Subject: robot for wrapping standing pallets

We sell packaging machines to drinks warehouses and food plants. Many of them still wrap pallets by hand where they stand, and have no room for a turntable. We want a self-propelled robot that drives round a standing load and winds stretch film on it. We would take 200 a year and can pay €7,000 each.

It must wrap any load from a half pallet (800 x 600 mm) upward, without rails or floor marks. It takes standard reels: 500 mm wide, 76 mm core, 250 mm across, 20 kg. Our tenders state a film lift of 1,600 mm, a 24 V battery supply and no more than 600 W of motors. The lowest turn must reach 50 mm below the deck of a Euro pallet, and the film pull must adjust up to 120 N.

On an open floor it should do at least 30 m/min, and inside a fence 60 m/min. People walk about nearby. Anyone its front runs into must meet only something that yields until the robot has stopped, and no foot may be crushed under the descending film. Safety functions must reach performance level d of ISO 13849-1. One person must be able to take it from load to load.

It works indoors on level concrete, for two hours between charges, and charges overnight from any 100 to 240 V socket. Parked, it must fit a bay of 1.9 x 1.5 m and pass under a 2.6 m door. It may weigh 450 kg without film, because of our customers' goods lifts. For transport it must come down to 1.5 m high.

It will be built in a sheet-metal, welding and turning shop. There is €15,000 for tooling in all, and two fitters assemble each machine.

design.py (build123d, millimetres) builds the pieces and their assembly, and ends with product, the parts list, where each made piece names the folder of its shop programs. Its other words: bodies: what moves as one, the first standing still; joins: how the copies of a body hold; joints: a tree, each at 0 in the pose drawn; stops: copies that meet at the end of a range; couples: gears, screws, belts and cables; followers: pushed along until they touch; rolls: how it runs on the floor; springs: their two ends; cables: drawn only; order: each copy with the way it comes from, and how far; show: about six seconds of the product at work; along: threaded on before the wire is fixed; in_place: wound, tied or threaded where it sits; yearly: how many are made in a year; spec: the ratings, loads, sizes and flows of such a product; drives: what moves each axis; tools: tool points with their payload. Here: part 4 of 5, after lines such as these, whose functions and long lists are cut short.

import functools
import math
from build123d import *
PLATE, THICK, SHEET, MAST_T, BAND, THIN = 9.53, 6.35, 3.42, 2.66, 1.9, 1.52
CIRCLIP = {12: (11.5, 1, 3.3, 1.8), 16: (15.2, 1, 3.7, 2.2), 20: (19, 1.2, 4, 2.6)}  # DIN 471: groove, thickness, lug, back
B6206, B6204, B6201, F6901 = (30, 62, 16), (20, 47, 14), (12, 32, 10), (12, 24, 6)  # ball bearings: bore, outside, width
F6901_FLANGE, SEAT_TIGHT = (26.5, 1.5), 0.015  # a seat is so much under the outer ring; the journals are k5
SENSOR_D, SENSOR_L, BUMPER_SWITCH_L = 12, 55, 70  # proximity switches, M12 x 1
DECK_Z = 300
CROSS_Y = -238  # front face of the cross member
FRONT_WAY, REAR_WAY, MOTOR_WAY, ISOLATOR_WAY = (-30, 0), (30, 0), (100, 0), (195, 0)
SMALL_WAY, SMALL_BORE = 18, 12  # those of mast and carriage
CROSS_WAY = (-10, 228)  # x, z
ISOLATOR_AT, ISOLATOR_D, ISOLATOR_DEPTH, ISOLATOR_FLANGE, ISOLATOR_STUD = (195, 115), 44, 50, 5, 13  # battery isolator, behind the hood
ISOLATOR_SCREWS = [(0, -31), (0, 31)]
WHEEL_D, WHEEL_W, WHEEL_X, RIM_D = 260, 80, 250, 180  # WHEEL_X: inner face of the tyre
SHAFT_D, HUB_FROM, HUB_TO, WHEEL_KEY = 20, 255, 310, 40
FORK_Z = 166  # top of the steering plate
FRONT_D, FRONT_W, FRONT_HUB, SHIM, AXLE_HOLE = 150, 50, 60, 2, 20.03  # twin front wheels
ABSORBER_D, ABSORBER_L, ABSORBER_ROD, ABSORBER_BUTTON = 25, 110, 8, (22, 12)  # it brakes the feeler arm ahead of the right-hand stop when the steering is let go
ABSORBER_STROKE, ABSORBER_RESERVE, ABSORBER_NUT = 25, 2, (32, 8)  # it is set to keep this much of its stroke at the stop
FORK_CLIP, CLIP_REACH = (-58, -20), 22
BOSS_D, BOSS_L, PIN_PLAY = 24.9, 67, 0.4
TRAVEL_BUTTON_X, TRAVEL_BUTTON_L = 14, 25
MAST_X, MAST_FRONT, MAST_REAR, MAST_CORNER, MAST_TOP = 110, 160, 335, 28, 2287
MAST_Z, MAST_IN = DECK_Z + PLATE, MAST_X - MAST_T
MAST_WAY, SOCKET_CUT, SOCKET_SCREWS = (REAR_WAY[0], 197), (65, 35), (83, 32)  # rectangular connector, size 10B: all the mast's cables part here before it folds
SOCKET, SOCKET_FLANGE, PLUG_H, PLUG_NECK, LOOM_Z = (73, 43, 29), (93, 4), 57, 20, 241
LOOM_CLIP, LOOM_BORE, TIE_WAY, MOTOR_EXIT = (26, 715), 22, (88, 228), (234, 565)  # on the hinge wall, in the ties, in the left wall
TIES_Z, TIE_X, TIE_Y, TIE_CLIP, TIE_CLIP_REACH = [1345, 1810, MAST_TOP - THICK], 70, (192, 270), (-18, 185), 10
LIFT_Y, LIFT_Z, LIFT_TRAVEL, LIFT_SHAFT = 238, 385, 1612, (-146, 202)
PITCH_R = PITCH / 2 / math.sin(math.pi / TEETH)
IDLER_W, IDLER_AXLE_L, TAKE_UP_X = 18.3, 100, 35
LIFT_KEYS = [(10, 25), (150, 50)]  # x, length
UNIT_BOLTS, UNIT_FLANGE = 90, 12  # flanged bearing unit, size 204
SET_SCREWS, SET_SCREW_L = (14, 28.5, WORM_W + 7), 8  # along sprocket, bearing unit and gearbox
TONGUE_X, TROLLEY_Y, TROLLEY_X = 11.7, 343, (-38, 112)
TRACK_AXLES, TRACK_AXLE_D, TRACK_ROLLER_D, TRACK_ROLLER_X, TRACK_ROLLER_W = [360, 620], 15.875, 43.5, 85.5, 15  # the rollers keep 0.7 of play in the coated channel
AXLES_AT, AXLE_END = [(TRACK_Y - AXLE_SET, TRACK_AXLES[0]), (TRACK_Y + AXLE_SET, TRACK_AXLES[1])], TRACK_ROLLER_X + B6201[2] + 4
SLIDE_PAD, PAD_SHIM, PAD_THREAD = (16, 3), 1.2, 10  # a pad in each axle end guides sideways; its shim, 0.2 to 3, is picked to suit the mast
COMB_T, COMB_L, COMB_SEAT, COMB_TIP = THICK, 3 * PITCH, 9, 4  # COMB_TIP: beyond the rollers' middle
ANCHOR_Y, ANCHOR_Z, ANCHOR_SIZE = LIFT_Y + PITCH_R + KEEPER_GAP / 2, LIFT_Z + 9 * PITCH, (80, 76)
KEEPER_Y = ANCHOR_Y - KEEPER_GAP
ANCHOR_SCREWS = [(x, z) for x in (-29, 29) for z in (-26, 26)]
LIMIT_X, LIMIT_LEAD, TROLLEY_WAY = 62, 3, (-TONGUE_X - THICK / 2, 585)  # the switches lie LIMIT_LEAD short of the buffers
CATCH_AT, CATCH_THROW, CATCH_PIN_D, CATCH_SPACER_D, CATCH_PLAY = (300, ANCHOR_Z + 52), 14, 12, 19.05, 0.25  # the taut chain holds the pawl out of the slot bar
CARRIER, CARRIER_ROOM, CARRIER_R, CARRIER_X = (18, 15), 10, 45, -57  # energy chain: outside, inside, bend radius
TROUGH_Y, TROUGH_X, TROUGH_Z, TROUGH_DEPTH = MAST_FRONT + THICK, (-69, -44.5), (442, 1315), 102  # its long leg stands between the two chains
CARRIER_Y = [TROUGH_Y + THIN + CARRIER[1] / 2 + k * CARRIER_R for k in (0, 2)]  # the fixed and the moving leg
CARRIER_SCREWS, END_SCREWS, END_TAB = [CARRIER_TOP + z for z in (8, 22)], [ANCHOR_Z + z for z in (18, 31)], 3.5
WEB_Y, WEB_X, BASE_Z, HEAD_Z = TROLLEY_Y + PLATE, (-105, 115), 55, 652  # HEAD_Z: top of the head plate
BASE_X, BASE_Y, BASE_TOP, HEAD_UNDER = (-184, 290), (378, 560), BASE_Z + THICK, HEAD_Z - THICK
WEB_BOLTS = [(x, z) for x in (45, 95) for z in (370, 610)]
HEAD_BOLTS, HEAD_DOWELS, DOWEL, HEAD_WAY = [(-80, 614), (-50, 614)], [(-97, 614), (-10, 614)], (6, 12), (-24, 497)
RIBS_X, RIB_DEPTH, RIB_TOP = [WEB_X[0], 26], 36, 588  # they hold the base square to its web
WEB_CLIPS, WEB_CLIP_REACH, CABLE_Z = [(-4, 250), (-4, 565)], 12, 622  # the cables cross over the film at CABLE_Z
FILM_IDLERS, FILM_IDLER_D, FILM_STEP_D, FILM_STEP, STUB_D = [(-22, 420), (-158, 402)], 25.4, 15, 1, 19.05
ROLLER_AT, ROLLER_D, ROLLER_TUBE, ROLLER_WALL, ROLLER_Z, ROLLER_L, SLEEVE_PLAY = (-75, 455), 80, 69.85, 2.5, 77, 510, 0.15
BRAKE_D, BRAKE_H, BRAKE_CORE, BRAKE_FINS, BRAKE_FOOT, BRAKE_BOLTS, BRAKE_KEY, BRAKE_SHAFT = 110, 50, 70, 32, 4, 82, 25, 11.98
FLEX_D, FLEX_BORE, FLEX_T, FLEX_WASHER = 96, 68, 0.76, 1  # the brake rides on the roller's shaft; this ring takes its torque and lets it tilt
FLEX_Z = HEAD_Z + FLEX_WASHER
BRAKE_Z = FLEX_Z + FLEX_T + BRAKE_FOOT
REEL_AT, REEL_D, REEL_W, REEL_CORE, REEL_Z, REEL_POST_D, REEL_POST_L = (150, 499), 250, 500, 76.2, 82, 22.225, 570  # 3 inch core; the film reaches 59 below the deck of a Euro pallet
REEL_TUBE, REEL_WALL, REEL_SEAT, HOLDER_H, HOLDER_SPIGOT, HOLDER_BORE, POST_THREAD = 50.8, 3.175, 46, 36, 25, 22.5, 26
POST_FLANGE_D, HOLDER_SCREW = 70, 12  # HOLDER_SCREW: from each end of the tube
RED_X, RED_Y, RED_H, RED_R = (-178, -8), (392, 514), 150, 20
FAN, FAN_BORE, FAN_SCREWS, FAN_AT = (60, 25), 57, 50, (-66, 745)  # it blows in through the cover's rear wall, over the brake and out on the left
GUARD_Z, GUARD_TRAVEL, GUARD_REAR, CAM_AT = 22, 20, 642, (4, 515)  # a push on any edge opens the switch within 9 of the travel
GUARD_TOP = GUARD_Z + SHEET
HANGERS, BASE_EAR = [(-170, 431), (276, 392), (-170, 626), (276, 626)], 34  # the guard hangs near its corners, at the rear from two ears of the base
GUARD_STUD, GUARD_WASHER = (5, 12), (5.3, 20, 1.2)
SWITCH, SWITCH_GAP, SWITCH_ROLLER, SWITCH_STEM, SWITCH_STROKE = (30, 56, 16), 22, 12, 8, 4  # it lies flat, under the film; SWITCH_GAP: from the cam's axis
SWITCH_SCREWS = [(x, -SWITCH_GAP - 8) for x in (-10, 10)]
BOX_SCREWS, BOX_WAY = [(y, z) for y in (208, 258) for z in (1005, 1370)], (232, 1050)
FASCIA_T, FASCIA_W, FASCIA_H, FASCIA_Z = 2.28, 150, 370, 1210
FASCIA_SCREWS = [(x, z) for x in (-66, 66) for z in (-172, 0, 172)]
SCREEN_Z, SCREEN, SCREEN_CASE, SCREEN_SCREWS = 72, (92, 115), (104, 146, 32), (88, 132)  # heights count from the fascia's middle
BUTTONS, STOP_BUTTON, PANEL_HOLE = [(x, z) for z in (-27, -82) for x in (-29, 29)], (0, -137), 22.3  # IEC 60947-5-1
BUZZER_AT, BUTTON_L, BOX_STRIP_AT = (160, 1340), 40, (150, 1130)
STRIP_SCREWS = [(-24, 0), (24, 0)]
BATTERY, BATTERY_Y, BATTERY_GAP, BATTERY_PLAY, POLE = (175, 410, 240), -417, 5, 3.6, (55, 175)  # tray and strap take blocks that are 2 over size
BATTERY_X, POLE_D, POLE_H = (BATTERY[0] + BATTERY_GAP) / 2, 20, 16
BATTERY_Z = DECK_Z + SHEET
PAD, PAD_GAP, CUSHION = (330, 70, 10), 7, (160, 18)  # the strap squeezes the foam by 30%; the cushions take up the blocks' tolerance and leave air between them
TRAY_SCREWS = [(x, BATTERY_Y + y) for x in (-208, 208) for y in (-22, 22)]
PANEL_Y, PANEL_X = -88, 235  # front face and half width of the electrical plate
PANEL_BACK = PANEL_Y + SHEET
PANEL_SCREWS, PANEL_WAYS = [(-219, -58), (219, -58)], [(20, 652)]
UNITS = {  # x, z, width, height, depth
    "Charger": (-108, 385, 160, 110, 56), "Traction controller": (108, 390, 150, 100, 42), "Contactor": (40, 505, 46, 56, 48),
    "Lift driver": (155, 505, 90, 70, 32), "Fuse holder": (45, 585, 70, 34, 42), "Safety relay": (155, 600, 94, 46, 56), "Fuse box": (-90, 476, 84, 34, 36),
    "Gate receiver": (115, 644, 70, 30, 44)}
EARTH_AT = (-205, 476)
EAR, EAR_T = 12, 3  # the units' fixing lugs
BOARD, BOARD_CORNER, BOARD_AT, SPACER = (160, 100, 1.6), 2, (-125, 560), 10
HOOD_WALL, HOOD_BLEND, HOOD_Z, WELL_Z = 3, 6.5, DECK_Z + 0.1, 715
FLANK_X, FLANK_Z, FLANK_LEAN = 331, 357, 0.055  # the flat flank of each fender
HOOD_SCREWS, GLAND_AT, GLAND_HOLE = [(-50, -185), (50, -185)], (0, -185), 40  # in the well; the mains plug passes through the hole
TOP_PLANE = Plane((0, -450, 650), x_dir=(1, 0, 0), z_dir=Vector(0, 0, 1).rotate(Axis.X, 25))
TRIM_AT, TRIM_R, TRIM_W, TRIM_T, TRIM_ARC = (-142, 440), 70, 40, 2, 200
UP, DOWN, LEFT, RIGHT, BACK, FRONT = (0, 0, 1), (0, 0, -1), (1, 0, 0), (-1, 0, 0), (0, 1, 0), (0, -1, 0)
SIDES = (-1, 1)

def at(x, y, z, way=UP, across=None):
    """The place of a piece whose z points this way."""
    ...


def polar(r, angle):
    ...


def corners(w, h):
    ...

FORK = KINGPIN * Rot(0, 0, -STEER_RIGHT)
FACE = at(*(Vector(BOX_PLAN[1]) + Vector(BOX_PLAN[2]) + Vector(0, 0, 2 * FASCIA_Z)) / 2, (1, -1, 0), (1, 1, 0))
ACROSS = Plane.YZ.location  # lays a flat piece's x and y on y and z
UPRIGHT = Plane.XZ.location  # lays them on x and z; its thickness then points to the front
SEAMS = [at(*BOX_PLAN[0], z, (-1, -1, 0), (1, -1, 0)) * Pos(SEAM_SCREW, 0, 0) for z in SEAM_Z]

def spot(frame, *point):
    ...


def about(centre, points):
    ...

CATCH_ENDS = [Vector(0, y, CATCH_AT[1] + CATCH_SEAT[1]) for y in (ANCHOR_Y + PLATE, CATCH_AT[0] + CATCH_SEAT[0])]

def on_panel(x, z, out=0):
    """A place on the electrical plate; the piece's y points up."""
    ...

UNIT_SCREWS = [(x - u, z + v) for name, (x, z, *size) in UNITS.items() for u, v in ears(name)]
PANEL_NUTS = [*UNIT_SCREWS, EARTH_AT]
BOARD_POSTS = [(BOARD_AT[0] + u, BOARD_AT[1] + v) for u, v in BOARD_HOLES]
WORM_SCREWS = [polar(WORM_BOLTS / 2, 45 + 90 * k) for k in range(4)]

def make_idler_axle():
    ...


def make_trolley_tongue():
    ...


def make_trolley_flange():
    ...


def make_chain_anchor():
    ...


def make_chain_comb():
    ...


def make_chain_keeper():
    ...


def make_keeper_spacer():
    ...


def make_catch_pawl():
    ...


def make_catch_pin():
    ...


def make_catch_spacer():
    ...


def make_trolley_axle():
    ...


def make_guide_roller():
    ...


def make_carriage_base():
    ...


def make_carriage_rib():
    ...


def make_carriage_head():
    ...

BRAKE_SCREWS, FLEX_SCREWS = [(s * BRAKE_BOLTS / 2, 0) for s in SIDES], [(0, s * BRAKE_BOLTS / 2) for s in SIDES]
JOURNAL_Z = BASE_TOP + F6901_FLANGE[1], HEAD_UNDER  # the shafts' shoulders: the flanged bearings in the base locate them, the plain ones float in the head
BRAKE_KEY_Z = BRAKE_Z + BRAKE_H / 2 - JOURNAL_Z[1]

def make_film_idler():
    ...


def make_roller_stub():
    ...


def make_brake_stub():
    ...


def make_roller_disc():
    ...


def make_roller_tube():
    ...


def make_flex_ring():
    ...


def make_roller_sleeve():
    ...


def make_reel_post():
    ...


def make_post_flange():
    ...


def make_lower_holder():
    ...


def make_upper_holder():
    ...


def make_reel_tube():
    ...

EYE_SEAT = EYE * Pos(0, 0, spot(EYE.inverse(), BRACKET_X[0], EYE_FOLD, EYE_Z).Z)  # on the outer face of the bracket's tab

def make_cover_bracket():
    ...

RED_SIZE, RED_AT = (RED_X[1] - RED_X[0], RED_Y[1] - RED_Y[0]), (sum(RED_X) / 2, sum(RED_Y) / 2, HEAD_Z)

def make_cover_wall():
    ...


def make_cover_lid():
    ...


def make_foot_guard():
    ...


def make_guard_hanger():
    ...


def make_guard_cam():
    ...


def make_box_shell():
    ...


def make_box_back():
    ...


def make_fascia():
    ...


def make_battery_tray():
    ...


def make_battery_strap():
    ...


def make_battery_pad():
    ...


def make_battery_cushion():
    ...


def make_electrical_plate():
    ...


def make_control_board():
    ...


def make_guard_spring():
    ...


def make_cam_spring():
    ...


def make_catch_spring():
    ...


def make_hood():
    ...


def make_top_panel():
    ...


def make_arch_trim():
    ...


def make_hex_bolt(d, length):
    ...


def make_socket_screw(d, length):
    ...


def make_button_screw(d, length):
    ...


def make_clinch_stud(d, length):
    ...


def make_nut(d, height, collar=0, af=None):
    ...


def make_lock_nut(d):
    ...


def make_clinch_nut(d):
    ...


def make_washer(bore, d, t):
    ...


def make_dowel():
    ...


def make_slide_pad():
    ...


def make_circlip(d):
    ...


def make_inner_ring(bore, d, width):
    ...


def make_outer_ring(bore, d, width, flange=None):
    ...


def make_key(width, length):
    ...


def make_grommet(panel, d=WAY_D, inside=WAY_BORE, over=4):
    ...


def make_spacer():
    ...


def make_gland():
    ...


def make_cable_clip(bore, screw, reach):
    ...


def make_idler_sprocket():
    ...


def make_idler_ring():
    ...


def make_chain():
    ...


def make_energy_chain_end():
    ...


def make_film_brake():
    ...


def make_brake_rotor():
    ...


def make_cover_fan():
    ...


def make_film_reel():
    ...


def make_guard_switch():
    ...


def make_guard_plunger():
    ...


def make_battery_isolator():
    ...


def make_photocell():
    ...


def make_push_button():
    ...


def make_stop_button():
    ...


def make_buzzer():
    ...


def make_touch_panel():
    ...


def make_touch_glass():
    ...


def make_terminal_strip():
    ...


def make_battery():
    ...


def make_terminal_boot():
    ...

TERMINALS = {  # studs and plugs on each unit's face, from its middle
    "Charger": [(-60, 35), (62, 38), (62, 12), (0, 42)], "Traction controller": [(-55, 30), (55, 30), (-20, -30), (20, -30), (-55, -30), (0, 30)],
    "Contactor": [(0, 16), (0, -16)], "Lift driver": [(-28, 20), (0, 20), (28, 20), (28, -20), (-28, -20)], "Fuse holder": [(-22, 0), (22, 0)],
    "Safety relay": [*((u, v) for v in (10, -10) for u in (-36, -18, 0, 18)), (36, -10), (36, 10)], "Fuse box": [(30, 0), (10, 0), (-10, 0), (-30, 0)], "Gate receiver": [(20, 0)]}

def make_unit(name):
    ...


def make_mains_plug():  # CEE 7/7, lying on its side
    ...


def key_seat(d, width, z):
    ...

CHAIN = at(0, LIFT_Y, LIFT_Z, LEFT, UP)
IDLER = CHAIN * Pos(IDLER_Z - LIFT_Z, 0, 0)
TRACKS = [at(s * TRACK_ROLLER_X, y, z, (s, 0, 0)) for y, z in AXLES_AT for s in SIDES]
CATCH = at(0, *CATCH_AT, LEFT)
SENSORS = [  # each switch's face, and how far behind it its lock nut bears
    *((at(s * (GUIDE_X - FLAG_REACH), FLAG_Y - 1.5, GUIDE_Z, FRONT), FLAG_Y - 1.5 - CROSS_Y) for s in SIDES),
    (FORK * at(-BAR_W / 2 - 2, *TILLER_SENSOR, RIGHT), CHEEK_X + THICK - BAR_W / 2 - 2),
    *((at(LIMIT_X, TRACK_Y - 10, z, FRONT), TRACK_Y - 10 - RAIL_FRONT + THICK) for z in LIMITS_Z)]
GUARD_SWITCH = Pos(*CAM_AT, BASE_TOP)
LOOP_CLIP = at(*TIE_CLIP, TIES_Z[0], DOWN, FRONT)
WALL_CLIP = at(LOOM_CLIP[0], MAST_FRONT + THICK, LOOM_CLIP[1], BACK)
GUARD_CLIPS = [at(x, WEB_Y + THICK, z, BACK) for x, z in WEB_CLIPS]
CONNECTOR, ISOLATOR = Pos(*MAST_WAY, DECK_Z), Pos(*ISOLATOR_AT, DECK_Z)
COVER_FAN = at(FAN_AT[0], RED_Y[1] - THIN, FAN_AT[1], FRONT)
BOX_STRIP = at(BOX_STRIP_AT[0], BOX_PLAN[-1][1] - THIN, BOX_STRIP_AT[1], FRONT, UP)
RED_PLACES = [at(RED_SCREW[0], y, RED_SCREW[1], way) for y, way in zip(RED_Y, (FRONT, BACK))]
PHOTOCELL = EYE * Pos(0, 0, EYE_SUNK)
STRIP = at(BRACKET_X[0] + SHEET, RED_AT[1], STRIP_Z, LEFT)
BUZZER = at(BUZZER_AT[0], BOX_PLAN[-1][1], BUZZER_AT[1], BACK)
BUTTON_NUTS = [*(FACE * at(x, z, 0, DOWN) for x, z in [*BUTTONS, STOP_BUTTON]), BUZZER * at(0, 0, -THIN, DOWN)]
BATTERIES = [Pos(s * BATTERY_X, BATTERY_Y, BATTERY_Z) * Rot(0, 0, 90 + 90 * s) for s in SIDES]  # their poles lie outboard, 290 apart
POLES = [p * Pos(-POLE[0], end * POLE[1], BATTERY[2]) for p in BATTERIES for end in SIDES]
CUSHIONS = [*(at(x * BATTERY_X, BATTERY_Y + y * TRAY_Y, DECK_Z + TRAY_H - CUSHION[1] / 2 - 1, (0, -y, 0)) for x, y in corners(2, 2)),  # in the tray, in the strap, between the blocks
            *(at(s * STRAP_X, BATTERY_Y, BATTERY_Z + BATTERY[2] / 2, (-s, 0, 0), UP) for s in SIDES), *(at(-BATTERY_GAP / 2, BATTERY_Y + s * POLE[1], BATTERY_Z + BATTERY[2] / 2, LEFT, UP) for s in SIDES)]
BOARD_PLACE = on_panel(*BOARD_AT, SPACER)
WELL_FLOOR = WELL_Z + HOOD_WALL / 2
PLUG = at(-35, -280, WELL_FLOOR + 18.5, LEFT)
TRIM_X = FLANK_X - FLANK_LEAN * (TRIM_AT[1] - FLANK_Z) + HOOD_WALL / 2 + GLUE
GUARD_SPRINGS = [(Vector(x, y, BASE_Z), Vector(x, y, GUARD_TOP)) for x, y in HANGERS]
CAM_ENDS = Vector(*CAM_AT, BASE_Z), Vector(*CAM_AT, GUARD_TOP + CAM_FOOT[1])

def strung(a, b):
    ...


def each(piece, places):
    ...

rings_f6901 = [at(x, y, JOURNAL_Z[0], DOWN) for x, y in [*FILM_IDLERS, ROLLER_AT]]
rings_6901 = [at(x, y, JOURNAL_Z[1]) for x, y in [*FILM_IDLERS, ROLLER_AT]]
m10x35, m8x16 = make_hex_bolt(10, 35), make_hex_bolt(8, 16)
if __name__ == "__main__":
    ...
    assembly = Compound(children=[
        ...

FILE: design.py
        *each(make_lock_nut(10), [at(-MAST_IN, LIFT_Y, LIFT_Z + s * UNIT_BOLTS / 2, LEFT) for s in SIDES]),  # Bearing unit nut
        IDLER * make_idler_axle(),  # Idler axle-1
        IDLER * Rot(0, 0, -90) * make_idler_sprocket(),  # Idler sprocket-1
        IDLER * Pos(0, 0, -IDLER_W / 2) * make_idler_ring(),  # Idler ring-1
        *each(make_hex_bolt(8, 90), [Pos(s * TAKE_UP_X, LIFT_Y, MAST_TOP + THICK) for s in SIDES]),  # Take-up bolt
        *each(make_nut(8, 6.8), [at(s * TAKE_UP_X, LIFT_Y, MAST_TOP, DOWN) for s in SIDES]),  # Take-up nut
        CHAIN * make_chain(),  # Chain-1
        *each(make_trolley_tongue(), [Pos(x, 0, 0) * ACROSS for x in (-TONGUE_X - THICK, TONGUE_X)]),  # Trolley tongue
        Pos(0, WEB_Y, 0) * UPRIGHT * make_trolley_flange(),  # Trolley flange-1
        Pos(0, ANCHOR_Y + PLATE, ANCHOR_Z) * UPRIGHT * make_chain_anchor(),  # Chain anchor-1
        Pos(-COMB_T / 2, LIFT_Y + PITCH_R, ANCHOR_Z) * ACROSS * make_chain_comb(),  # Chain comb-1
        Pos(0, KEEPER_Y, ANCHOR_Z) * UPRIGHT * make_chain_keeper(),  # Chain keeper-1
        *each(make_keeper_spacer(), [at(x, KEEPER_Y, ANCHOR_Z + z, BACK) for x, z in ANCHOR_SCREWS]),  # Keeper spacer
        *each(make_socket_screw(6, 30), [at(x, KEEPER_Y - THICK, ANCHOR_Z + z, FRONT) for x, z in ANCHOR_SCREWS]),  # Keeper screw
        *each(make_trolley_axle(), [Pos(0, y, z) * ACROSS for y, z in AXLES_AT]),  # Trolley axle
        *each(make_guide_roller(), TRACKS),  # Guide roller
        *each(make_inner_ring(*B6201), TRACKS),  # 6201 inner ring
        *each(make_outer_ring(*B6201), TRACKS),  # 6201 outer ring
        *each(make_circlip(12), [*(p * Pos(0, 0, B6201[2]) for p in TRACKS), *(CATCH * Pos(0, 0, z) for z in (-TONGUE_X - THICK - PIN_PLAY - 1, TONGUE_X + THICK + PIN_PLAY))]),  # Circlip 12
        *each(make_washer(6.1, 12, PAD_SHIM), [p * Pos(0, 0, AXLE_END - TRACK_ROLLER_X) for p in TRACKS]),  # Pad shim
        *each(make_slide_pad(), [p * Pos(0, 0, AXLE_END + PAD_SHIM - TRACK_ROLLER_X) for p in TRACKS]),  # Slide pad
        CATCH * Pos(0, 0, -THICK / 2) * make_catch_pawl(),  # Catch pawl-1
        CATCH * make_catch_pin(),  # Catch pin-1
        *each(make_catch_spacer(), [at(s * TONGUE_X, *CATCH_AT, (-s, 0, 0)) for s in SIDES]),  # Catch spacer
        strung(*CATCH_ENDS) * make_catch_spring(),  # Catch spring-1
        Pos(CARRIER_X, CARRIER_Y[1], ANCHOR_Z) * make_energy_chain_end(),  # Energy chain end-1
        *each(make_button_screw(4, 12), [at(CARRIER_X, ANCHOR_Y - END_TAB, z, FRONT) for z in END_SCREWS]),  # Chain end screw
        # film carriage
        Location() * make_carriage_base(),  # Carriage base-1
        *each(make_carriage_rib(), [Pos(x, WEB_Y + THICK, 0) * ACROSS for x in RIBS_X]),  # Carriage rib
        Location() * make_carriage_head(),  # Carriage head-1
        *each(m8x16, [at(x, WEB_Y + THICK, z, BACK) for x, z in WEB_BOLTS]),  # Carriage bolt
        *each(make_hex_bolt(8, 25), [at(x, WEB_Y, z, FRONT) for x, z in HEAD_BOLTS]),  # Head bolt
        *each(make_lock_nut(8), [at(x, WEB_Y + 2 * THICK, z, BACK) for x, z in HEAD_BOLTS]),  # Head nut
        *each(make_dowel(), [at(x, WEB_Y + THICK - DOWEL[1] / 2, z, BACK) for x, z in HEAD_DOWELS]),  # Head dowel
        *each(make_cable_clip(5, 5, WEB_CLIP_REACH), GUARD_CLIPS),  # Web clip
        *each(make_button_screw(5, 8), [p * Pos(0, 0, 2) for p in GUARD_CLIPS]),  # Web clip screw
        *each(make_grommet(THICK, SMALL_WAY, SMALL_BORE, 1.6), [at(TROLLEY_WAY[0], WEB_Y, TROLLEY_WAY[1], BACK), Pos(*HEAD_WAY, HEAD_UNDER)]),  # Carriage grommet
        *each(make_film_idler(), [Pos(x, y, JOURNAL_Z[0]) for x, y in FILM_IDLERS]),  # Film idler
        *each(make_inner_ring(*F6901), rings_f6901),  # F6901 inner ring
        *each(make_outer_ring(*F6901, F6901_FLANGE), rings_f6901),  # F6901 outer ring
        *each(make_inner_ring(*F6901), rings_6901),  # 6901 inner ring
        *each(make_outer_ring(*F6901), rings_6901),  # 6901 outer ring
        Pos(*ROLLER_AT, JOURNAL_Z[0]) * make_roller_stub(),  # Roller stub-1
        Pos(*ROLLER_AT, JOURNAL_Z[1]) * make_brake_stub(),  # Brake stub-1
        *each(make_roller_disc(), [at(*ROLLER_AT, ROLLER_Z), at(*ROLLER_AT, ROLLER_Z + ROLLER_L, DOWN)]),  # Roller disc
        Pos(*ROLLER_AT, ROLLER_Z) * make_roller_tube(),  # Roller tube-1
        Pos(*ROLLER_AT, ROLLER_Z) * make_roller_sleeve(),  # Roller sleeve-1
        Pos(*ROLLER_AT, JOURNAL_Z[1]) * key_seat(BRAKE_SHAFT, 4, BRAKE_KEY_Z) * make_key(4, BRAKE_KEY),  # Brake key-1
        Pos(*ROLLER_AT, BRAKE_Z) * make_film_brake(),  # Film brake-1
        Pos(*ROLLER_AT, BRAKE_Z) * make_brake_rotor(),  # Brake rotor-1
        Pos(*ROLLER_AT, FLEX_Z) * make_flex_ring(),  # Flex ring-1
        *each(make_washer(5.3, 10, FLEX_WASHER), [Pos(x, y, HEAD_Z) for x, y in about(ROLLER_AT, FLEX_SCREWS)]),  # Flex washer
        *each(make_button_screw(5, 8), [Pos(x, y, FLEX_Z + FLEX_T) for x, y in about(ROLLER_AT, FLEX_SCREWS)]),  # Flex screw
        *each(make_socket_screw(5, 12), [at(x, y, FLEX_Z, DOWN) for x, y in about(ROLLER_AT, BRAKE_SCREWS)]),  # Brake screw
        Pos(*REEL_AT, BASE_TOP) * make_reel_post(),  # Reel post-1
        Pos(*REEL_AT, BASE_TOP) * make_post_flange(),  # Post flange-1
        at(*REEL_AT, BASE_Z, DOWN) * make_hex_bolt(12, 25),  # Post bolt-1
        Pos(*REEL_AT, REEL_Z) * make_lower_holder(),  # Lower holder-1
        Pos(*REEL_AT, REEL_Z + HOLDER_H) * make_reel_tube(),  # Reel tube-1
        Pos(*REEL_AT, REEL_Z + REEL_W - HOLDER_H) * make_upper_holder(),  # Upper holder-1
        *each(make_button_screw(4, 12), [Pos(*REEL_AT) * at(REEL_TUBE / 2, 0, REEL_Z + z, LEFT) for z in (HOLDER_H + HOLDER_SCREW, REEL_W - HOLDER_H - HOLDER_SCREW)]),  # Holder screw
        Pos(*REEL_AT, REEL_Z) * make_film_reel(),  # Film reel-1
        Location() * make_cover_bracket(),  # Cover bracket-1
        Pos(RED_AT) * make_cover_wall(),  # Cover wall-1
        Pos(RED_AT) * Pos(0, 0, RED_H - THIN) * make_cover_lid(),  # Cover lid-1
        *each(make_clinch_nut(5), [p * at(0, 0, -THIN - SHEET, DOWN) for p in RED_PLACES]),  # Bracket nut
        *each(make_button_screw(5, 8), RED_PLACES),  # Carriage cover screw
        COVER_FAN * make_cover_fan(),  # Cover fan-1
        *each(make_button_screw(4, 35), [COVER_FAN * at(x, y, -THIN, DOWN) for x, y in corners(FAN_SCREWS, FAN_SCREWS)]),  # Fan screw
        *each(make_nut(4, 3.2, 5, 7), [COVER_FAN * Pos(x, y, FAN[1]) for x, y in corners(FAN_SCREWS, FAN_SCREWS)]),  # Fan nut
        PHOTOCELL * make_photocell(),  # Photocell-1
        *each(make_nut(18, 4, af=24), [EYE_SEAT * Pos(0, 0, z) for z in (-4, SHEET)]),  # Photocell nut
        GUARD_SWITCH * make_guard_switch(),  # Guard switch-1
        GUARD_SWITCH * make_guard_plunger(),  # Guard plunger-1

        *each(make_button_screw(4, 20), [GUARD_SWITCH * Pos(x, y, SWITCH[2]) for x, y in SWITCH_SCREWS]),  # Guard switch screw
        Pos(*CAM_AT, GUARD_TOP) * make_guard_cam(),  # Guard cam-1
        strung(*CAM_ENDS) * make_cam_spring(),  # Cam spring-1
        STRIP * make_terminal_strip(),  # Terminal strip-1
        *each(make_socket_screw(3, 8), [STRIP * Pos(x, y, 4) for x, y in STRIP_SCREWS]),  # Strip screw
        Pos(0, 0, GUARD_Z) * make_foot_guard(),  # Foot guard-1
        *each(make_clinch_stud(*GUARD_STUD), [Pos(x, y, GUARD_Z) for x, y in HANGERS]),  # Guard stud
        *each(make_guard_hanger(), [Pos(x, y, GUARD_TOP) for x, y in HANGERS]),  # Guard hanger
        *each(make_washer(*GUARD_WASHER), [Pos(x, y, BASE_TOP) for x, y in HANGERS]),  # Guard washer
        *each(make_button_screw(5, 10), [Pos(x, y, BASE_TOP + GUARD_WASHER[2]) for x, y in HANGERS]),  # Guard screw
        *each(make_guard_spring(), [strung(*ends) for ends in GUARD_SPRINGS]),  # Guard spring
        # control box
        Location() * make_box_shell(),  # Box shell-1
        Location() * make_box_back(),  # Box back-1
        *each(make_clinch_nut(6), [at(MAST_X + THIN, y, z, LEFT) for y, z in BOX_SCREWS]),  # Box nut
        *each(make_socket_screw(6, 12), [at(MAST_IN, y, z, RIGHT) for y, z in BOX_SCREWS]),  # Box screw
        *each(make_clinch_nut(4), [p * at(0, 0, -2 * THIN, DOWN) for p in SEAMS]),  # Seam nut
        *each(make_button_screw(4, 8), SEAMS),  # Seam screw
        at(MAST_IN, *BOX_WAY, LEFT) * make_grommet(MAST_T + THIN),  # Box grommet-1
        *each(make_clinch_nut(4), [FACE * at(x, z, -THIN, DOWN) for x, z in FASCIA_SCREWS]),  # Fascia nut
        FACE * make_fascia(),  # Fascia-1
        *each(make_button_screw(4, 8), [FACE * Pos(x, z, FASCIA_T) for x, z in FASCIA_SCREWS]),  # Fascia screw
        FACE * Pos(0, SCREEN_Z, 0) * make_touch_panel(),  # Touch panel-1
        FACE * Pos(0, SCREEN_Z, 0) * make_touch_glass(),  # Touch glass-1
        *each(make_button_screw(3, 8), [FACE * Pos(x, SCREEN_Z + z, FASCIA_T) for x, z in corners(*SCREEN_SCREWS)]),  # Touch panel screw
        *each(make_push_button(), [FACE * Pos(x, z, FASCIA_T) for x, z in BUTTONS[:-1]]),  # Push button
        FACE * Pos(*BUTTONS[-1], FASCIA_T) * make_push_button(),  # Power switch-1
        FACE * Pos(*STOP_BUTTON, FASCIA_T) * make_stop_button(),  # Stop button-1
        BUZZER * make_buzzer(),  # Buzzer-1
        *each(make_nut(22, 4, af=25), BUTTON_NUTS),  # Button nut
        BOX_STRIP * make_terminal_strip(),  # Box strip-1
        *each(make_socket_screw(3, 10), [BOX_STRIP * Pos(x, y, 4) for x, y in STRIP_SCREWS]),  # Box strip screw
        *each(make_nut(3, 2.4, af=5.5), [BOX_STRIP * at(x, y, -THIN, DOWN) for x, y in STRIP_SCREWS]),  # Box strip nut
        # under the hood
        Pos(0, BATTERY_Y, DECK_Z) * make_battery_tray(),  # Battery tray-1
        *each(make_battery(), BATTERIES),  # Battery
        *each(make_terminal_boot(), POLES),  # Terminal boot
        *each(make_battery_cushion(), CUSHIONS),  # Battery cushion
        ISOLATOR * make_battery_isolator(),  # Battery isolator-1
        *each(make_socket_screw(5, 12), [ISOLATOR * Pos(x, y, ISOLATOR_FLANGE) for x, y in ISOLATOR_SCREWS]),  # Isolator screw
        Pos(0, BATTERY_Y, BATTERY_Z) * make_battery_strap(),  # Battery strap-1
        Pos(0, BATTERY_Y, BATTERY_Z + BATTERY[2] + PAD_GAP - PAD[2]) * make_battery_pad(),  # Battery pad-1
        *each(make_socket_screw(8, 16), [Pos(x, y, BATTERY_Z + SHEET) for x, y in TRAY_SCREWS]),  # Tray screw
        Location() * make_electrical_plate(),  # Electrical plate-1
        *each(make_socket_screw(8, 16), [Pos(x, y, DECK_Z + SHEET) for x, y in PANEL_SCREWS]),  # Plate screw
        *each(make_grommet(SHEET), [at(x, PANEL_Y, z, BACK) for x, z in PANEL_WAYS]),  # Plate grommet
        on_panel(*UNITS["Charger"][:2]) * make_unit("Charger"),  # Charger-1
        on_panel(*UNITS["Traction controller"][:2]) * make_unit("Traction controller"),  # Traction controller-1
        on_panel(*UNITS["Contactor"][:2]) * make_unit("Contactor"),  # Contactor-1
        on_panel(*UNITS["Lift driver"][:2]) * make_unit("Lift driver"),  # Lift driver-1
        on_panel(*UNITS["Fuse holder"][:2]) * make_unit("Fuse holder"),  # Fuse holder-1
        on_panel(*UNITS["Safety relay"][:2]) * make_unit("Safety relay"),  # Safety relay-1
        on_panel(*UNITS["Fuse box"][:2]) * make_unit("Fuse box"),  # Fuse box-1
        on_panel(*UNITS["Gate receiver"][:2]) * make_unit("Gate receiver"),  # Gate receiver-1
        *each(make_clinch_nut(5), [at(x, PANEL_Y, z, FRONT) for x, z in PANEL_NUTS]),  # Unit nut
        *each(make_button_screw(5, 10), [on_panel(x, z, EAR_T) for x, z in UNIT_SCREWS]),  # Unit screw
        on_panel(*EARTH_AT) * make_washer(5.3, 10, 1),  # Earth terminal-1
        on_panel(*EARTH_AT, 1) * make_button_screw(5, 8),  # Earth screw-1
        *each(make_clinch_nut(6), [at(x, y, WELL_Z - HOOD_WALL / 2 - SHEET, DOWN) for x, y in HOOD_SCREWS]),  # Hood nut
        *each(make_spacer(), [on_panel(x, z) for x, z in BOARD_POSTS]),  # Board spacer
        BOARD_PLACE * make_control_board(),  # Control board-1
        *each(make_socket_screw(3, 6), [on_panel(x, z, SPACER + BOARD[2]) for x, z in BOARD_POSTS]),  # Board screw
        Pos(*GLAND_AT, WELL_Z - HOOD_WALL / 2) * make_gland(),  # Mains gland-1
        at(*GLAND_AT, WELL_Z - HOOD_WALL / 2 - SHEET, DOWN) * make_nut(16, 4.5, af=22),  # Gland nut-1
        # hood
        Location() * make_hood(),  # Hood-1
        TOP_PLANE.location * make_top_panel(),  # Top panel-1
        *each(make_arch_trim(), [at(s * TRIM_X, *TRIM_AT, (s, 0, FLANK_LEAN), (0, s, 0)) * Rot(0, 0, s * 15) for s in SIDES]),  # Arch trim
        *each(make_washer(6.4, 12, 1.6), [Pos(x, y, WELL_FLOOR) for x, y in HOOD_SCREWS]),  # Hood washer
        *each(make_button_screw(6, 16), [Pos(x, y, WELL_FLOOR + 1.6) for x, y in HOOD_SCREWS]),  # Hood screw
        PLUG * make_mains_plug(),  # Mains plug-1
    ])


# ================================================================ product
STEEL, GREY, BLACK, RED, ZINC = "mild steel S235", "#35383b paint", "#1b1c1e paint", "#8c1222 paint", "zinc steel"
TRANSAXLE = "transaxle 24 V 400 W, brushed motor, 32:1 spur gearbox, differential, spring brake 6 N m and two-channel Hall sensor"
BEARING_UNIT = "two-bolt flanged ball bearing, size 204, bore 20, holes 90 apart"
GEAR_MOTOR = "worm gearbox 80:1, self-locking, with motor 24 V 150 W, spring brake 1 N m and Hall encoder, hollow shaft 20"
FILM_BRAKE = "finned magnetic powder brake for an upright shaft, 24 V 20 W, 6 N m, 150 W of slip in forced air, hollow shaft 12"
GUARD_UNIT = "safety position switch with roller plunger, two positive-opening break contacts, 24 V 3 A"
ABSORBER_UNIT = "self-compensating hydraulic shock absorber M25 x 1.5, stroke 25, 80 J a stroke, for 20 to 150 kg, with return spring and acetal button"
MAST_CONNECTOR = "rectangular industrial connector, size 10B, 42 poles of 10 A, keyed, with locking levers"


def made(material, finish, *names):
    return {name: {"folder": name.lower().replace(" ", "_"), "material": material, "finish": finish} for name in names}


def standard(size, *names, **more):
    return {name: {"bought": size, **more} for name in names}


def unit(size, material, finish, grams, *threads, **more):
    return {"bought": size, "material": material, "finish": finish, "grams": grams, **({"threads": list(threads)} if threads else {}), **more}


def thread(male, d, pitch, start, end, xy=(0, 0)):
    return {"male": male, "d": d, "pitch": pitch, "from": [*xy, start], "to": [*xy, end]}


def set_thread(r, z):
    return {"male": False, "d": 6, "pitch": 1, "from": [0, r, z], "to": [0, SHAFT_D / 2, z]}


def n(name, first, last=None):
    """The copies 1 to first of a piece, or first to last."""
    return [f"{name}-{k}" for k in (range(first, last + 1) if last else range(1, first + 1))]


def one(*names):
    return [f"{name}-1" for name in names]


def joined(how, a, *others):
    return [[a, b, how] for b in others]


def paired(how, these, those):
    return [[a, b, how] for a, b in zip(these, those)]


def xyz(v):
    return [round(c, 3) for c in v]


def towards(frame, way):
    return xyz(spot(frame, *way) - frame.position)


def joint(name, kind, on, moves, place, way=UP, **more):
    return {"name": name, "type": kind, "on": on, "moves": moves, "at": xyz(place.position), "axis": towards(place, way), **more}


def put(way, travel, *copies, **more):
    return {"put": [c for group in copies for c in ([group] if isinstance(group, str) else group)], "from": list(way), "travel": travel, **more}


def via(copies, *moves):
    """A step whose way in turns corners; the moves lead from its place outward."""
    return {"put": copies, "path": [xyz(Vector(way) * travel) for way, travel in moves]}


def first(copy):
    return {"put": [copy]}


def group(name, *steps):
    return {"group": name, "steps": list(steps)}


def bearing(size, k):
    return [f"{size} inner ring-{k}", f"{size} outer ring-{k}"]


def cable(d, colour, *route):
    """A cable through these corners, each rounded to a little over three diameters, or to its fourth number; a body's name holds for the corners after it."""
    stations, radii, body = [], [], "frame"
    for item in route:
        if isinstance(item, str):
            body = item
        else:
            x, y, z, radius = (*item, 3.2 * d)[:4]
            stations.append((body, Vector(x, y, z)))
            radii.append(radius)
    ways = [(b - a).normalized() for (_, a), (_, b) in zip(stations, stations[1:])]
    through = [[*stations[0], ways[0]]]
    for (body, p), radius, a, b in zip(stations[1:], radii[1:], ways, ways[1:]):
        back = radius * math.tan(math.radians(a.get_angle(b)) / 2)
        through += [[body, p - a * back, a], [body, p + b * back, b]]
    through.append([*stations[-1], ways[-1]])
    return {"d": d, "finish": f"{colour} rubber", "through": [[body, xyz(p), xyz(way)] for body, p, way in through]}


def stud(name, k, y):
    """A unit's terminal, and the corner behind it at y where its cable turns."""
    (x, z, w, h, depth), (u, v) = UNITS[name], TERMINALS[name][k]
    return [(x + u, PANEL_BACK + depth, z + v), (x + u, y, z + v)]


PLUGS = {"supply": (-58, 36), "safety": (-28, 36), "lift": (6, 36), "panel": (46, 36), "traction": (-52, -36), "tiller": (-20, -36), "limits": (8, -36), "carriage": (34, -36), "charger": (60, -30)}


def plug(name, y, aside=0):
    """A plug on the control board, and the corner behind it."""
    p = spot(BOARD_PLACE, PLUGS[name][0] + aside, PLUGS[name][1], BOARD[2])
    return [tuple(p), (p.X, y, p.Z)]


def lead(k, run, length=SENSOR_L):
    """The tail of a proximity switch, and a corner behind it."""
    return [spot(SENSORS[k][0], 0, 0, length + z) for z in (0, run)]


def pole(battery, end, z):
    p = spot(BATTERIES[battery], -POLE[0], end * POLE[1], BATTERY[2] + POLE_H)
    return [p, (p.X, p.Y, z)]


def forward(u, v):
    """Down through the deck and forward through the cross member, in the lane u, v."""
    x, z = CROSS_WAY[0] + u, CROSS_WAY[1] + v
    return [(FRONT_WAY[0] + u, -v, 345), (FRONT_WAY[0] + u, -v, z), (x, CROSS_Y + 60, z), (x, CROSS_Y - 45, z)]


LANES = {"panel": (3, 5), "carriage": (-5, 3), "power": (-5.5, -3.5), "stop": (0, -3), "reset": (5.5, -2.5), "top": (2, -8), "bottom": (10, 2), "lift": (-3, 11), "guard": (-10.5, -2)}


def rearward(lane):
    """Down through the deck, and back into the plug under the mast."""
    u, v = LANES[lane]
    return [(REAR_WAY[0] + u, v, 345), (REAR_WAY[0] + u, v, LOOM_Z + v), (MAST_WAY[0] + u, MAST_WAY[1] - SOCKET[1] / 2 - PLUG_NECK, LOOM_Z + v)]


def upward(lane):
    """From the socket up the mast, through the clip on the hinge wall."""
    (u, v), (x, y, z) = LANES[lane], spot(WALL_CLIP, CLIP_REACH, 0, LOOM_BORE / 2 + 2)
    return [(x + u, MAST_WAY[1] + v, MAST_Z), (x + u, MAST_WAY[1] + v, z - 120), (x + u, y + v, z - 35), (x + u, y + v, z + 45)]


def inward(x, u, v):
    """From the mast into the control box, in the lane u, v."""
    return [(x, BOX_WAY[0] + u, 960), (x, BOX_WAY[0] + u, BOX_WAY[1] + v), (142, BOX_WAY[0] + u, BOX_WAY[1] + v)]


def button(k, depth):
    """A corner behind a button, and its socket."""
    return on(FACE, (*[*BUTTONS, STOP_BUTTON][k], -depth), (*[*BUTTONS, STOP_BUTTON][k], FASCIA_T - BUTTON_L))


def terminal(strip, k, run):
    """A corner before a way of a terminal strip, and that way."""
    return on(strip, (8 * k - 28, 0, 13 + run), (8 * k - 28, 0, 13))


def isolator(side):
    """Down through the deck, and up to a stud of the battery isolator."""
    low = DECK_Z - ISOLATOR_DEPTH
    return [(ISOLATOR_WAY[0] + 6 * side, 0, 400), (ISOLATOR_WAY[0] + 6 * side, 0, low - 30), *on(ISOLATOR, *((side * ISOLATOR_STUD, 0, z - ISOLATOR_DEPTH) for z in (-30, 0)))]


def on(frame, *points):
    return [spot(frame, *p) for p in points]


def clipped(aside):
    """Along the steering plate, through its clip."""
    return on(FORK, *((FORK_CLIP[0] + CLIP_REACH + aside, y, FORK_Z + 7) for y in (45, -60)))


def rolled(way, d):
    return round(360 * way / (math.pi * d))


def travel(way):
    return {"roll": way, **{f"{side} front wheel": rolled(way, FRONT_D) for side in ("right", "left")}}


def pay_out(film):
    return {"reel": rolled(film, REEL_D), "film roller": rolled(film, ROLLER_D), **{name: -rolled(film, FILM_IDLER_D) for name in FILM_AXES}}


AXES = {way: towards(FORK, way) for way in (LEFT, RIGHT)}
FACE_OUT, FACE_IN = towards(FACE, UP), towards(FACE, DOWN)
FILM_AXES = dict(zip(("first idler", "second idler"), FILM_IDLERS))
LOOP_Y, LOOP_Z = tuple(spot(LOOP_CLIP, TIE_CLIP_REACH, 0, 5))[1:]
GUARD_X, GUARD_Y = tuple(spot(GUARD_CLIPS[0], WEB_CLIP_REACH, 0, 4.5))[:2]
COIL = [(polar(100 - k, 45 * k)[0], -278 + polar(72 - k / 2, 45 * k)[1], WELL_FLOOR + 4 + 0.95 * (k - 3)) for k in range(3, 28)]

product = {
    "name": "Self-propelled pallet wrapping robot",
    "yearly": 200,
    "pieces": {
        **made(STEEL, GREY, "Deck", "Deck doubler", "Steering stop", "Skirt", "Left rail", "Right rail", "Cross member", "Kingpin housing", "Spring lug", "Hood pin", "Hinge stand", "Bumper guide", "Bumper arm", "Nose weight",
               "Steering plate", "Spring post", "Fork cheek", "Fork beam", "Fork rod", "Fork stud", "Nose plate", "Tiller bar", "Tiller boss", "Tiller lug", "Tiller heel", "Tiller cap", "Feeler arm", "Arm flange", "Arm boss",
               "Mast foot", "Left mast side", "Right mast side", "Mast rail", "Slot bar", "Mast tie", "Hinge wall", "Hinge lug", "Limit tab", "Mast cap",
               "Trolley tongue", "Trolley flange", "Chain anchor", "Trolley axle", "Carriage base", "Carriage rib", "Carriage head", "Cover bracket", "Battery tray", "Battery strap"),
        **made(STEEL, BLACK, "Handle loop", "Hinge barrel"),
        **made("structural steel S355", GREY, "Kingpin", "Stop peg", "Chain comb"),
        **made("structural steel S355", ZINC, "Reel post"),
        **made(STEEL, ZINC, "Bumper flag", "Hub spacer", "Chain keeper", "Roller stub", "Brake stub", "Roller disc", "Roller tube", "Post flange", "Electrical plate"),
        **made("steel C45", ZINC, "Front axle", "Tiller pin", "Feeler spindle", "Lift shaft", "Idler axle", "Catch pin"),
        **made("hardened shaft steel", "bright steel", "Bumper rod"),
        **made("wear steel 450 HB", "blackened steel", "Catch pawl"),
        **made("steel DC01", GREY, "Mast cover", "Mast hatch", "Cable trough"),
        **made("steel DC01", BLACK, "Box shell", "Box back"),
        **made("steel DC01", RED, "Cover wall", "Cover lid"),
        **made("spring steel", "#d8c83c paint", "Bumper"),
        **made("spring steel", "spring steel", "Steering spring", "Tiller spring", "Bumper spring", "Guard spring", "Cam spring", "Catch spring", "Flex ring"),
        **made("PA6", "white plastic", "Lower holder", "Upper holder"),
        **made("acetal (POM)", "white plastic", "Guide roller"),
        **made("aluminium 6061-T6", "aluminium", "Reel tube", "Film idler"),
        **made("rubber NBR", "black rubber", "Roller sleeve", "Stop cushion"),
        **made("foam", "dark grey foam", "Battery pad", "Battery cushion"),
        **made("aluminium 5052-H32", "aluminium", "Fascia", "Foot guard"),
        **made("FR4", "green plastic", "Control board"),
        **made("ABS", "#111214 plastic", "Hood"),
        **made("ABS", "#7a1f2b plastic", "Top panel", "Arch trim"),
        **made("free-cutting steel 11SMnPb30", ZINC, "Keeper spacer", "Catch spacer", "Guard cam", "Guard hanger"),
        **made(STEEL, GREY, "Absorber lug"),
        **standard("ISO4017 M8x16", "Bumper bolt", "Carriage bolt"), **standard("ISO4017 M8x20", "Clamp bolt"), **standard("ISO4017 M8x25", "Head bolt"), **standard("ISO4017 M8x90", "Take-up bolt"),
        **standard("ISO4017 M10x30", "Bearing unit bolt"), **standard("ISO4017 M10x35", "Transaxle bolt", "Arm bolt", "Mast bolt"),
        **standard("ISO4017 M12x25", "Kingpin bolt", "Post bolt"), **standard("ISO4017 M12x200", "Weight bolt"), **standard("ISO4017 M16x260", "Hinge bolt", finish="blackened steel"),
        **standard("ISO4762 M3x6", "Board screw"), **standard("ISO4762 M3x8", "Strip screw"), **standard("ISO4762 M3x10", "Box strip screw"), **standard("ISO4762 M5x12", "Brake screw", "Isolator screw"),
        **standard("ISO4762 M6x12", "Gearbox screw", "Box screw"), **standard("ISO4762 M6x30", "Keeper screw"),
        **standard("ISO4762 M8x16", "Tray screw", "Plate screw"), **standard("ISO4762 M8x25", "Housing screw"),
        **standard("ISO7380 M3x8", "Touch panel screw"), **standard("ISO7380 M4x6", "Trough screw"), **standard("ISO7380 M4x8", "Fascia screw", "Seam screw"),
        **standard("ISO7380 M4x12", "Holder screw", "Socket screw", "Chain end screw"), **standard("ISO7380 M4x20", "Guard switch screw"), **standard("ISO7380 M4x35", "Fan screw"),
        **standard("ISO7380 M5x8", "Cover screw", "Carriage cover screw", "Loop clip screw", "Loom clip screw", "Web clip screw", "Flex screw", "Earth screw"),
        **standard("ISO7380 M5x10", "Unit screw", "Guard screw", "Tiller cap screw"), **standard("ISO7380 M6x16", "Hood screw", "Cap screw"), **standard("ISO7380 M8x10", "Fork clip screw", "Band screw"), **standard("ISO7380 M8x20", "Clip screw"),
        **standard("ISO4026 M6x8", "Set screw"), **standard("ISO4032 M3", "Box strip nut"), **standard("ISO4032 M8", "Take-up nut", "Clamp nut"), **standard("ISO4032 M10", "Eye bolt nut"), **standard("ISO4035 M12x1", "Switch nut"),
        **standard("ISO10511 M4", "Fan nut"), **standard("ISO7040 M8", "Clip nut", "Head nut"), **standard("ISO7040 M10", "Transaxle nut", "Bearing unit nut", "Arm nut", "Mast nut"), **standard("ISO7040 M12", "Wheel nut", "Weight nut"), **standard("ISO7040 M16", "Hinge nut"),
        **standard("ISO7089 M5", "Flex washer"), **standard("ISO7089 M6", "Hood washer"), **standard("ISO7089 M16", "Hinge washer", "Pin washer"), **standard("ISO2338 6x12", "Head dowel"),
        **standard("STUD M5x12", "Guard stud"), **standard("CLINCH M4", "Fascia nut", "Seam nut"), **standard("CLINCH M5", "Cover nut", "Bracket nut", "Unit nut"), **standard("CLINCH M6", "Box nut", "Hood nut"), **standard("GLAND M16", "Mains gland"),
        **standard("BEARING 6204", "6204 inner ring", "6204 outer ring"), **standard("BEARING 6201", "6201 inner ring", "6201 outer ring"), **standard("BEARING 6901", "6901 inner ring", "6901 outer ring"),
        "6206 inner ring": unit("sealed ball bearing 6206-2RS, 30 x 62 x 16", "bearing steel 100Cr6", "bright steel", 70),
        "6206 outer ring": unit("sealed ball bearing 6206-2RS, 30 x 62 x 16", "bearing steel 100Cr6", "bright steel", 130),
        "F6901 inner ring": unit("flanged ball bearing F6901-ZZ, 12 x 24 x 6", "bearing steel 100Cr6", "bright steel", 4),
        "F6901 outer ring": unit("flanged ball bearing F6901-ZZ, 12 x 24 x 6", "bearing steel 100Cr6", "bright steel", 8),
        "Bearing unit housing": unit(BEARING_UNIT, "cast iron", "green paint", 388),
        "Bearing unit ring": unit(BEARING_UNIT, "bearing steel 100Cr6", "bright steel", 72, set_thread(14.1, SET_SCREWS[1])),
        "Bush": unit("flanged plain bush 16 x 18 x 12, flange 24, plastic", "filled pa6 with solid lubricant", "dark grey plastic", 1.2),
        "Ball bush": unit("linear ball bush KH1428-PP, 14 x 21 x 28, sealed, 620 N", "bearing steel 100Cr6", "bright steel", 21),
        "Large washer": unit("large washer ISO 7093 M12, 13 x 37 x 3", "steel", ZINC, 22),
        "Seat washer": unit("large or penny washer M8, 30 x 1.5, zinc steel", "steel", ZINC, 7.7),
        "Guard washer": unit("large or penny washer M5, 20 x 1.2, zinc steel", "steel", ZINC, 2.8),
        "Pad shim": unit("shim ring DIN 988 6 x 12 x 1.2", "spring steel", "bright steel", 0.8),
        "Slide pad": unit("acetal slide pad 16 x 3 with stud M6 x 8", "acetal (POM)", "white plastic", 1.2, thread(True, 6, 1, 0, -8)),
        "Shim": unit("support washer DIN 988 20 x 28 x 2", "spring steel", "bright steel", 4.7),
        **{f"Circlip {d}": unit(f"shaft circlip DIN 471 {d} x {t}, groove {groove} x {t + 0.1:.1f}", "spring steel", "blackened steel", round(d * t / 18, 1), flexible=True) for d, (groove, t, *rest) in CIRCLIP.items()},
        **{name: unit(f"parallel key DIN6885 A {w} x {w} x {length}, steel C45", "steel C45", "bright steel", round(w * w * length * 0.0075, 1))
           for name, w, length in (("Wheel key", 6, WHEEL_KEY), ("Sprocket key", 6, LIFT_KEYS[0][1]), ("Gearbox key", 6, LIFT_KEYS[1][1]), ("Brake key", 4, BRAKE_KEY))},
        **{name: unit(f"rubber grommet for a 40 mm hole, 40 x 32, {t} mm panel", "rubber", "black rubber", 7 + t, flexible=True) for name, t in (("Chassis grommet", 10), ("Box grommet", 4), ("Plate grommet", 3.5))},
        **{name: unit(f"rubber grommet for an 18 mm hole, 18 x 12, {t} mm panel", "rubber", "black rubber", 3, flexible=True) for name, t in (("Carriage grommet", 6.4), ("Tie grommet", 6.4), ("Motor grommet", 2.7))},
        "Tiller grommet": unit("rubber grommet for a 12 mm hole, 12 x 6, 2.5 mm panel", "rubber", "black rubber", 1, flexible=True),
        **{name: unit(f"cable P-clip {bore} mm, for M{screw}", "PA6", "black plastic", 2) for name, bore, screw in (("Cable clip", 8, 8), ("Fork clip", 10, 8), ("Loop clip", 6, 5), ("Loom clip", LOOM_BORE, 5), ("Web clip", 5, 5))},
        "Energy chain": unit("energy chain 18 x 15, bend radius 45, 980 long, with its fixed bracket", "PA6-GF30", "black plastic", 130,
                             *({"male": False, "d": 4, "pitch": 0.7, "from": [0, TROUGH_Y + THIN, z], "to": [0, CARRIER_Y[0] - 3, z]} for z in CARRIER_SCREWS)),
        "Energy chain end": unit("moving end bracket for an energy chain 18 x 15", "PA6-GF30", "black plastic", 5),
        "Mast socket": unit(MAST_CONNECTOR, "aluminium A380", "grey paint", 220),
        "Mast plug": unit(MAST_CONNECTOR, "aluminium A380", "grey paint", 280),
        "Earth terminal": unit("toothed ring terminal M5, for the earth wire", "brass", "tin", 0.6),
        "Eye bolt": unit("eye bolt DIN 444 M10 x 80", "steel", ZINC, 62, thread(True, 10, 1.5, -20, -80)),
        "Buffer": unit("rubber buffer 40 x 25, one stud M8", "rubber NR", "black rubber", 60, thread(True, 8, 1.25, 0, -8)),
        "Tiller buffer": unit("rubber buffer 25 x 15, one stud M6, 55 Shore A", "rubber NR", "black rubber", 15, thread(True, 6, 1, 0, -6)),
        "Shock absorber": unit(ABSORBER_UNIT, "steel", "blackened steel", 300, thread(True, ABSORBER_D, 1.5, 0, ABSORBER_L)),
        "Absorber rod": unit(ABSORBER_UNIT, "steel", "bright steel", 22),
        "Absorber button": unit(ABSORBER_UNIT, "acetal (POM)", "black plastic", 6),
        "Absorber nut": unit("lock nut M25 x 1.5, 32 across flats, for a shock absorber", "steel", "blackened steel", 26, thread(False, ABSORBER_D, 1.5, 0, ABSORBER_NUT[1])),
        "Board spacer": unit("brass board spacer M3 x 10 with stud", "brass", "brass", 2.2, thread(True, 3, 0.5, 0, -6), thread(False, 3, 0.5, SPACER, SPACER - 6)),
        "Transaxle case": unit(TRANSAXLE, "aluminium A380", "aluminium", 7500),
        "Drive motor": unit(TRANSAXLE, "steel", "black paint", 5200),
        "Drive brake": unit(TRANSAXLE, "steel", "black paint", 1100),
        "Half shaft": unit(TRANSAXLE, "alloy steel 42CrMo4", "bright steel", 560, thread(True, 12, 1.75, WHEEL_X + WHEEL_W, HUB_TO)),
        "Rear tyre": unit("drive wheel 260 x 80, non-marking solid tyre, bore 20 with keyway", "rubber NR", "#77797a rubber", 2500),
        "Rear rim": unit("drive wheel 260 x 80, non-marking solid tyre, bore 20 with keyway", "aluminium A356", "aluminium", 1400),
        "Front tyre": unit("wheel 150 x 50, polyurethane on cast iron, seats for two bearings 6204", "TPU", "#8d8f90 plastic", 330),
        "Front hub": unit("wheel 150 x 50, polyurethane on cast iron, seats for two bearings 6204", "cast iron", "grey paint", 1700),
        "Feeler tyre": unit("pneumatic wheel 345 x 150, ribbed tyre, steel rim, seats for two bearings 6204", "rubber NR", "#3a3938 rubber", 2300),
        "Feeler rim": unit("pneumatic wheel 345 x 150, ribbed tyre, steel rim, seats for two bearings 6204", "steel", "#c9cbcd paint", 1100),
        "Feeler hub": unit("pneumatic wheel 345 x 150, ribbed tyre, steel rim, seats for two bearings 6204", "steel", "#4a4b4c paint", 900),
        "Worm gearbox": unit(GEAR_MOTOR, "aluminium A380", "grey paint", 2000, *(thread(False, 6, 1, 0, 12, p) for p in WORM_SCREWS)),
        "Worm output": unit(GEAR_MOTOR, "steel", "bright steel", 440, set_thread(17.4, SET_SCREWS[2])),
        "Lift motor": unit(GEAR_MOTOR, "steel", "black paint", 2400),
        "Lift brake": unit(GEAR_MOTOR, "steel", "black paint", 450),
        "Sprocket": unit("sprocket 08B-1, 15 teeth, bore 20, keyway 6", "steel C45", "steel", 341, set_thread(22.5, SET_SCREWS[0])),
        "Idler sprocket": unit("idler sprocket 08B-1, 15 teeth, on a sealed ball bearing, bore 16", "steel C45", "steel", 150),
        "Idler ring": unit("idler sprocket 08B-1, 15 teeth, on a sealed ball bearing, bore 16", "bearing steel 100Cr6", "bright steel", 36),
        "Chain": unit("roller chain 08B-1, simplex, 304 pitches", "steel", "steel", 2708),
        "Film brake": unit(FILM_BRAKE, "steel", "black paint", 2100, *(thread(False, 5, 0.8, -BRAKE_FOOT, 10, p) for p in BRAKE_SCREWS)),
        "Brake rotor": unit(FILM_BRAKE, "steel", "bright steel", 140),
        "Cover fan": unit("axial fan 60 x 25, 24 V 2 W, 38 m3/h", "PBT-GF30", "black plastic", 64),
        "Film reel": unit("reel of stretch film 500 wide on a 76 mm core", "LDPE", "#dfe3e4 plastic", 17000, prop=True),
        "Proximity switch": unit("inductive proximity switch M12 x 1, 24 V, PNP, range 4 mm", "brass", "nickel", 30, thread(True, 12, 1, 0, SENSOR_L)),
        "Bumper switch": unit("inductive safety switch M12 x 1, 24 V, PL d, two self-testing outputs, range 4 mm", "brass", "nickel", 38, thread(True, 12, 1, 0, BUMPER_SWITCH_L)),
        "Guard switch": unit(GUARD_UNIT, "PA6-GF30", "red plastic", 60),
        "Guard plunger": unit(GUARD_UNIT, "steel", "bright steel", 11),
        "Photocell": unit("diffuse photoelectric sensor M18 x 1, 24 V, PNP, range 1 m", "PBT-GF30", "black plastic", 25, thread(True, 18, 1, 0, 60)),
        "Photocell nut": unit("sensor lock nut M18 x 1", "PA6", "black plastic", 2, thread(False, 18, 1, 0, 4)),
        "Gland nut": unit("gland lock nut M16 x 1.5", "PA6", "grey plastic", 1, thread(False, 16, 1.5, 0, 4.5)),
        "Terminal strip": unit("8-way screw terminal block for the carriage cables, 24 V 6 A", "PA6", "white plastic", 18),
        "Box strip": unit("8-way screw terminal block for the panel's cables, 24 V 6 A", "PA6", "white plastic", 18),
        "Travel button": unit("momentary push button M16 x 1, 24 V, IP65, with a socket for its lead", "PA6", "black plastic", 12, thread(True, 16, 1, 0, -TRAVEL_BUTTON_L)),
        "Push button": unit("momentary push button 22 mm, one piece, 24 V 2 A, IP65", "PA6", "black plastic", 25, thread(True, 22, 1.5, 0, -18)),
        "Power switch": unit("latching push button 22 mm, one piece, 24 V 5 A, IP65", "PA6", "black plastic", 25, thread(True, 22, 1.5, 0, -18)),
        "Stop button": unit("emergency stop switch 22 mm, one piece, mushroom 40, two break contacts 24 V 3 A", "PA6", "#b01818 plastic", 45, thread(True, 22, 1.5, 0, -18)),
        "Buzzer": unit("flashing buzzer 22 mm, 24 V", "PC", "#e08a1e plastic", 20, thread(True, 22, 1.5, 0, -18)),
        "Button nut": unit("panel lock nut M22 x 1.5", "PA6", "dark grey plastic", 1, thread(False, 22, 1.5, 0, 4)),
        "Touch panel": unit("touch panel 5 inch, 24 V 5 W, RS-485", "ABS", "dark grey plastic", 300, *(thread(False, 3, 0.5, 0, -8, p) for p in corners(*SCREEN_SCREWS))),
        "Touch glass": unit("touch panel 5 inch, 24 V 5 W, RS-485", "glass", "#7d8183 plastic", 60),
        "Battery": unit("AGM battery 12 V 120 Ah, 410 x 175 x 240, M8 terminals", "ABS", "#55585b plastic", 35000),
        "Terminal boot": unit("insulating boot for a battery pole, for a cable of 8 mm", "rubber", "black rubber", 7, flexible=True),
        "Battery isolator": unit("battery isolator switch 24 V 100 A, with removable key", "PA6-GF30", "#b01818 plastic", 150),
        "Charger": unit("battery charger 100-240 V to 24 V 15 A, with mains fuse, earth terminal and drive inhibit contact", "aluminium 6063-T6", "aluminium", 1500),
        "Traction controller": unit("traction controller for a brushed motor, 24 V 70 A, with current limit, ramps, brake output and a safe enable input for each direction", "aluminium A380", "black paint", 700),
        "Contactor": unit("contactor 24 V 80 A, with mirror contact", "PA6", "black plastic", 350),
        "Lift driver": unit("reversing motor driver 24 V 20 A, with encoder input, brake output, a safe enable input for each direction and its own fuse", "aluminium 6063-T6", "aluminium", 220),
        "Fuse holder": unit("fuse holder with strip fuse 60 A 32 V", "PA6", "black plastic", 90),
        "Fuse box": unit("fuse box with blade fuses 20 A and 3 A, 32 V, and a through terminal", "PA6", "black plastic", 70),
        "Safety relay": unit("configurable safety relay 24 V, five two-channel inputs, speed monitor, monitored reset, contactor feedback, six safe outputs of 2 A, category 3", "PA6", "yellow plastic", 200),
        "Gate receiver": unit("safety radio receiver 24 V 2 W, PL d, two self-testing outputs, inside aerial, paired with a radio gate switch", "PA6", "yellow plastic", 90),
        "Mains plug": unit("rewireable Schuko plug 16 A 250 V, earthed", "PVC", "black plastic", 50),
    },
    "bodies": {
        "frame": one("Deck"),
        **{f"{side} wheel": [f"{name}-{k}" for name in ("Half shaft", "Wheel key", "Rear tyre", "Rear rim", "Large washer", "Wheel nut")] for k, side in ((1, "right"), (2, "left"))},
        "fork": [*one("Steering plate", "Kingpin", "Kingpin bolt", "Front axle", "Tiller pin", "Feeler arm", "Arm flange", "Arm boss", "Clamp bolt", "Clamp nut"),
                 *one("Spring post", "Stop peg", "Stop cushion", "Fork beam", "Fork clip", "Fork clip screw"), *one("Fork rod", "Nose plate"), *n("Fork cheek", 2), *n("Fork stud", 2), *n("Hub spacer", 2), *n("Arm nut", 3),
                 *n("6206 inner ring", 2), "Large washer-3", *n("Shim", 2), *n("6204 inner ring", 4), *n("Circlip 20", 2), *n("Circlip 16", 2), *n("Arm bolt", 3), *n("Tiller buffer", 2), *n("Pin washer", 2), "Proximity switch-1", "Switch nut-3"],
        **{f"{side} front wheel": [f"Front hub-{k}", f"Front tyre-{k}", *n("6204 outer ring", 2 * k - 1, 2 * k)] for k, side in ((1, "right"), (2, "left"))},

        "tiller": [*one("Tiller bar", "Tiller boss", "Tiller lug", "Tiller heel", "Tiller cap", "Tiller cap screw", "Tiller grommet"), *n("Handle loop", 2), *n("Travel button", 2), *n("Bush", 2)],
        "feeler spindle": ["Feeler spindle-1", *n("6204 inner ring", 5, 6), *n("Circlip 20", 3, 6)],
        "feeler wheel": [*one("Feeler tyre", "Feeler rim", "Feeler hub"), *n("6204 outer ring", 5, 6)],
        "bumper": ["Bumper-1", *n("Bumper rod", 2), *n("Bumper flag", 2), *n("Bumper bolt", 4), *n("Bumper arm", 2), *n("Seat washer", 2), *n("Band screw", 4)],
        "lift shaft": [*one("Lift shaft", "Worm output", "Sprocket key", "Gearbox key", "Sprocket", "Bearing unit ring"), *n("Set screw", 3)],
        "idler sprocket": one("Idler sprocket"),
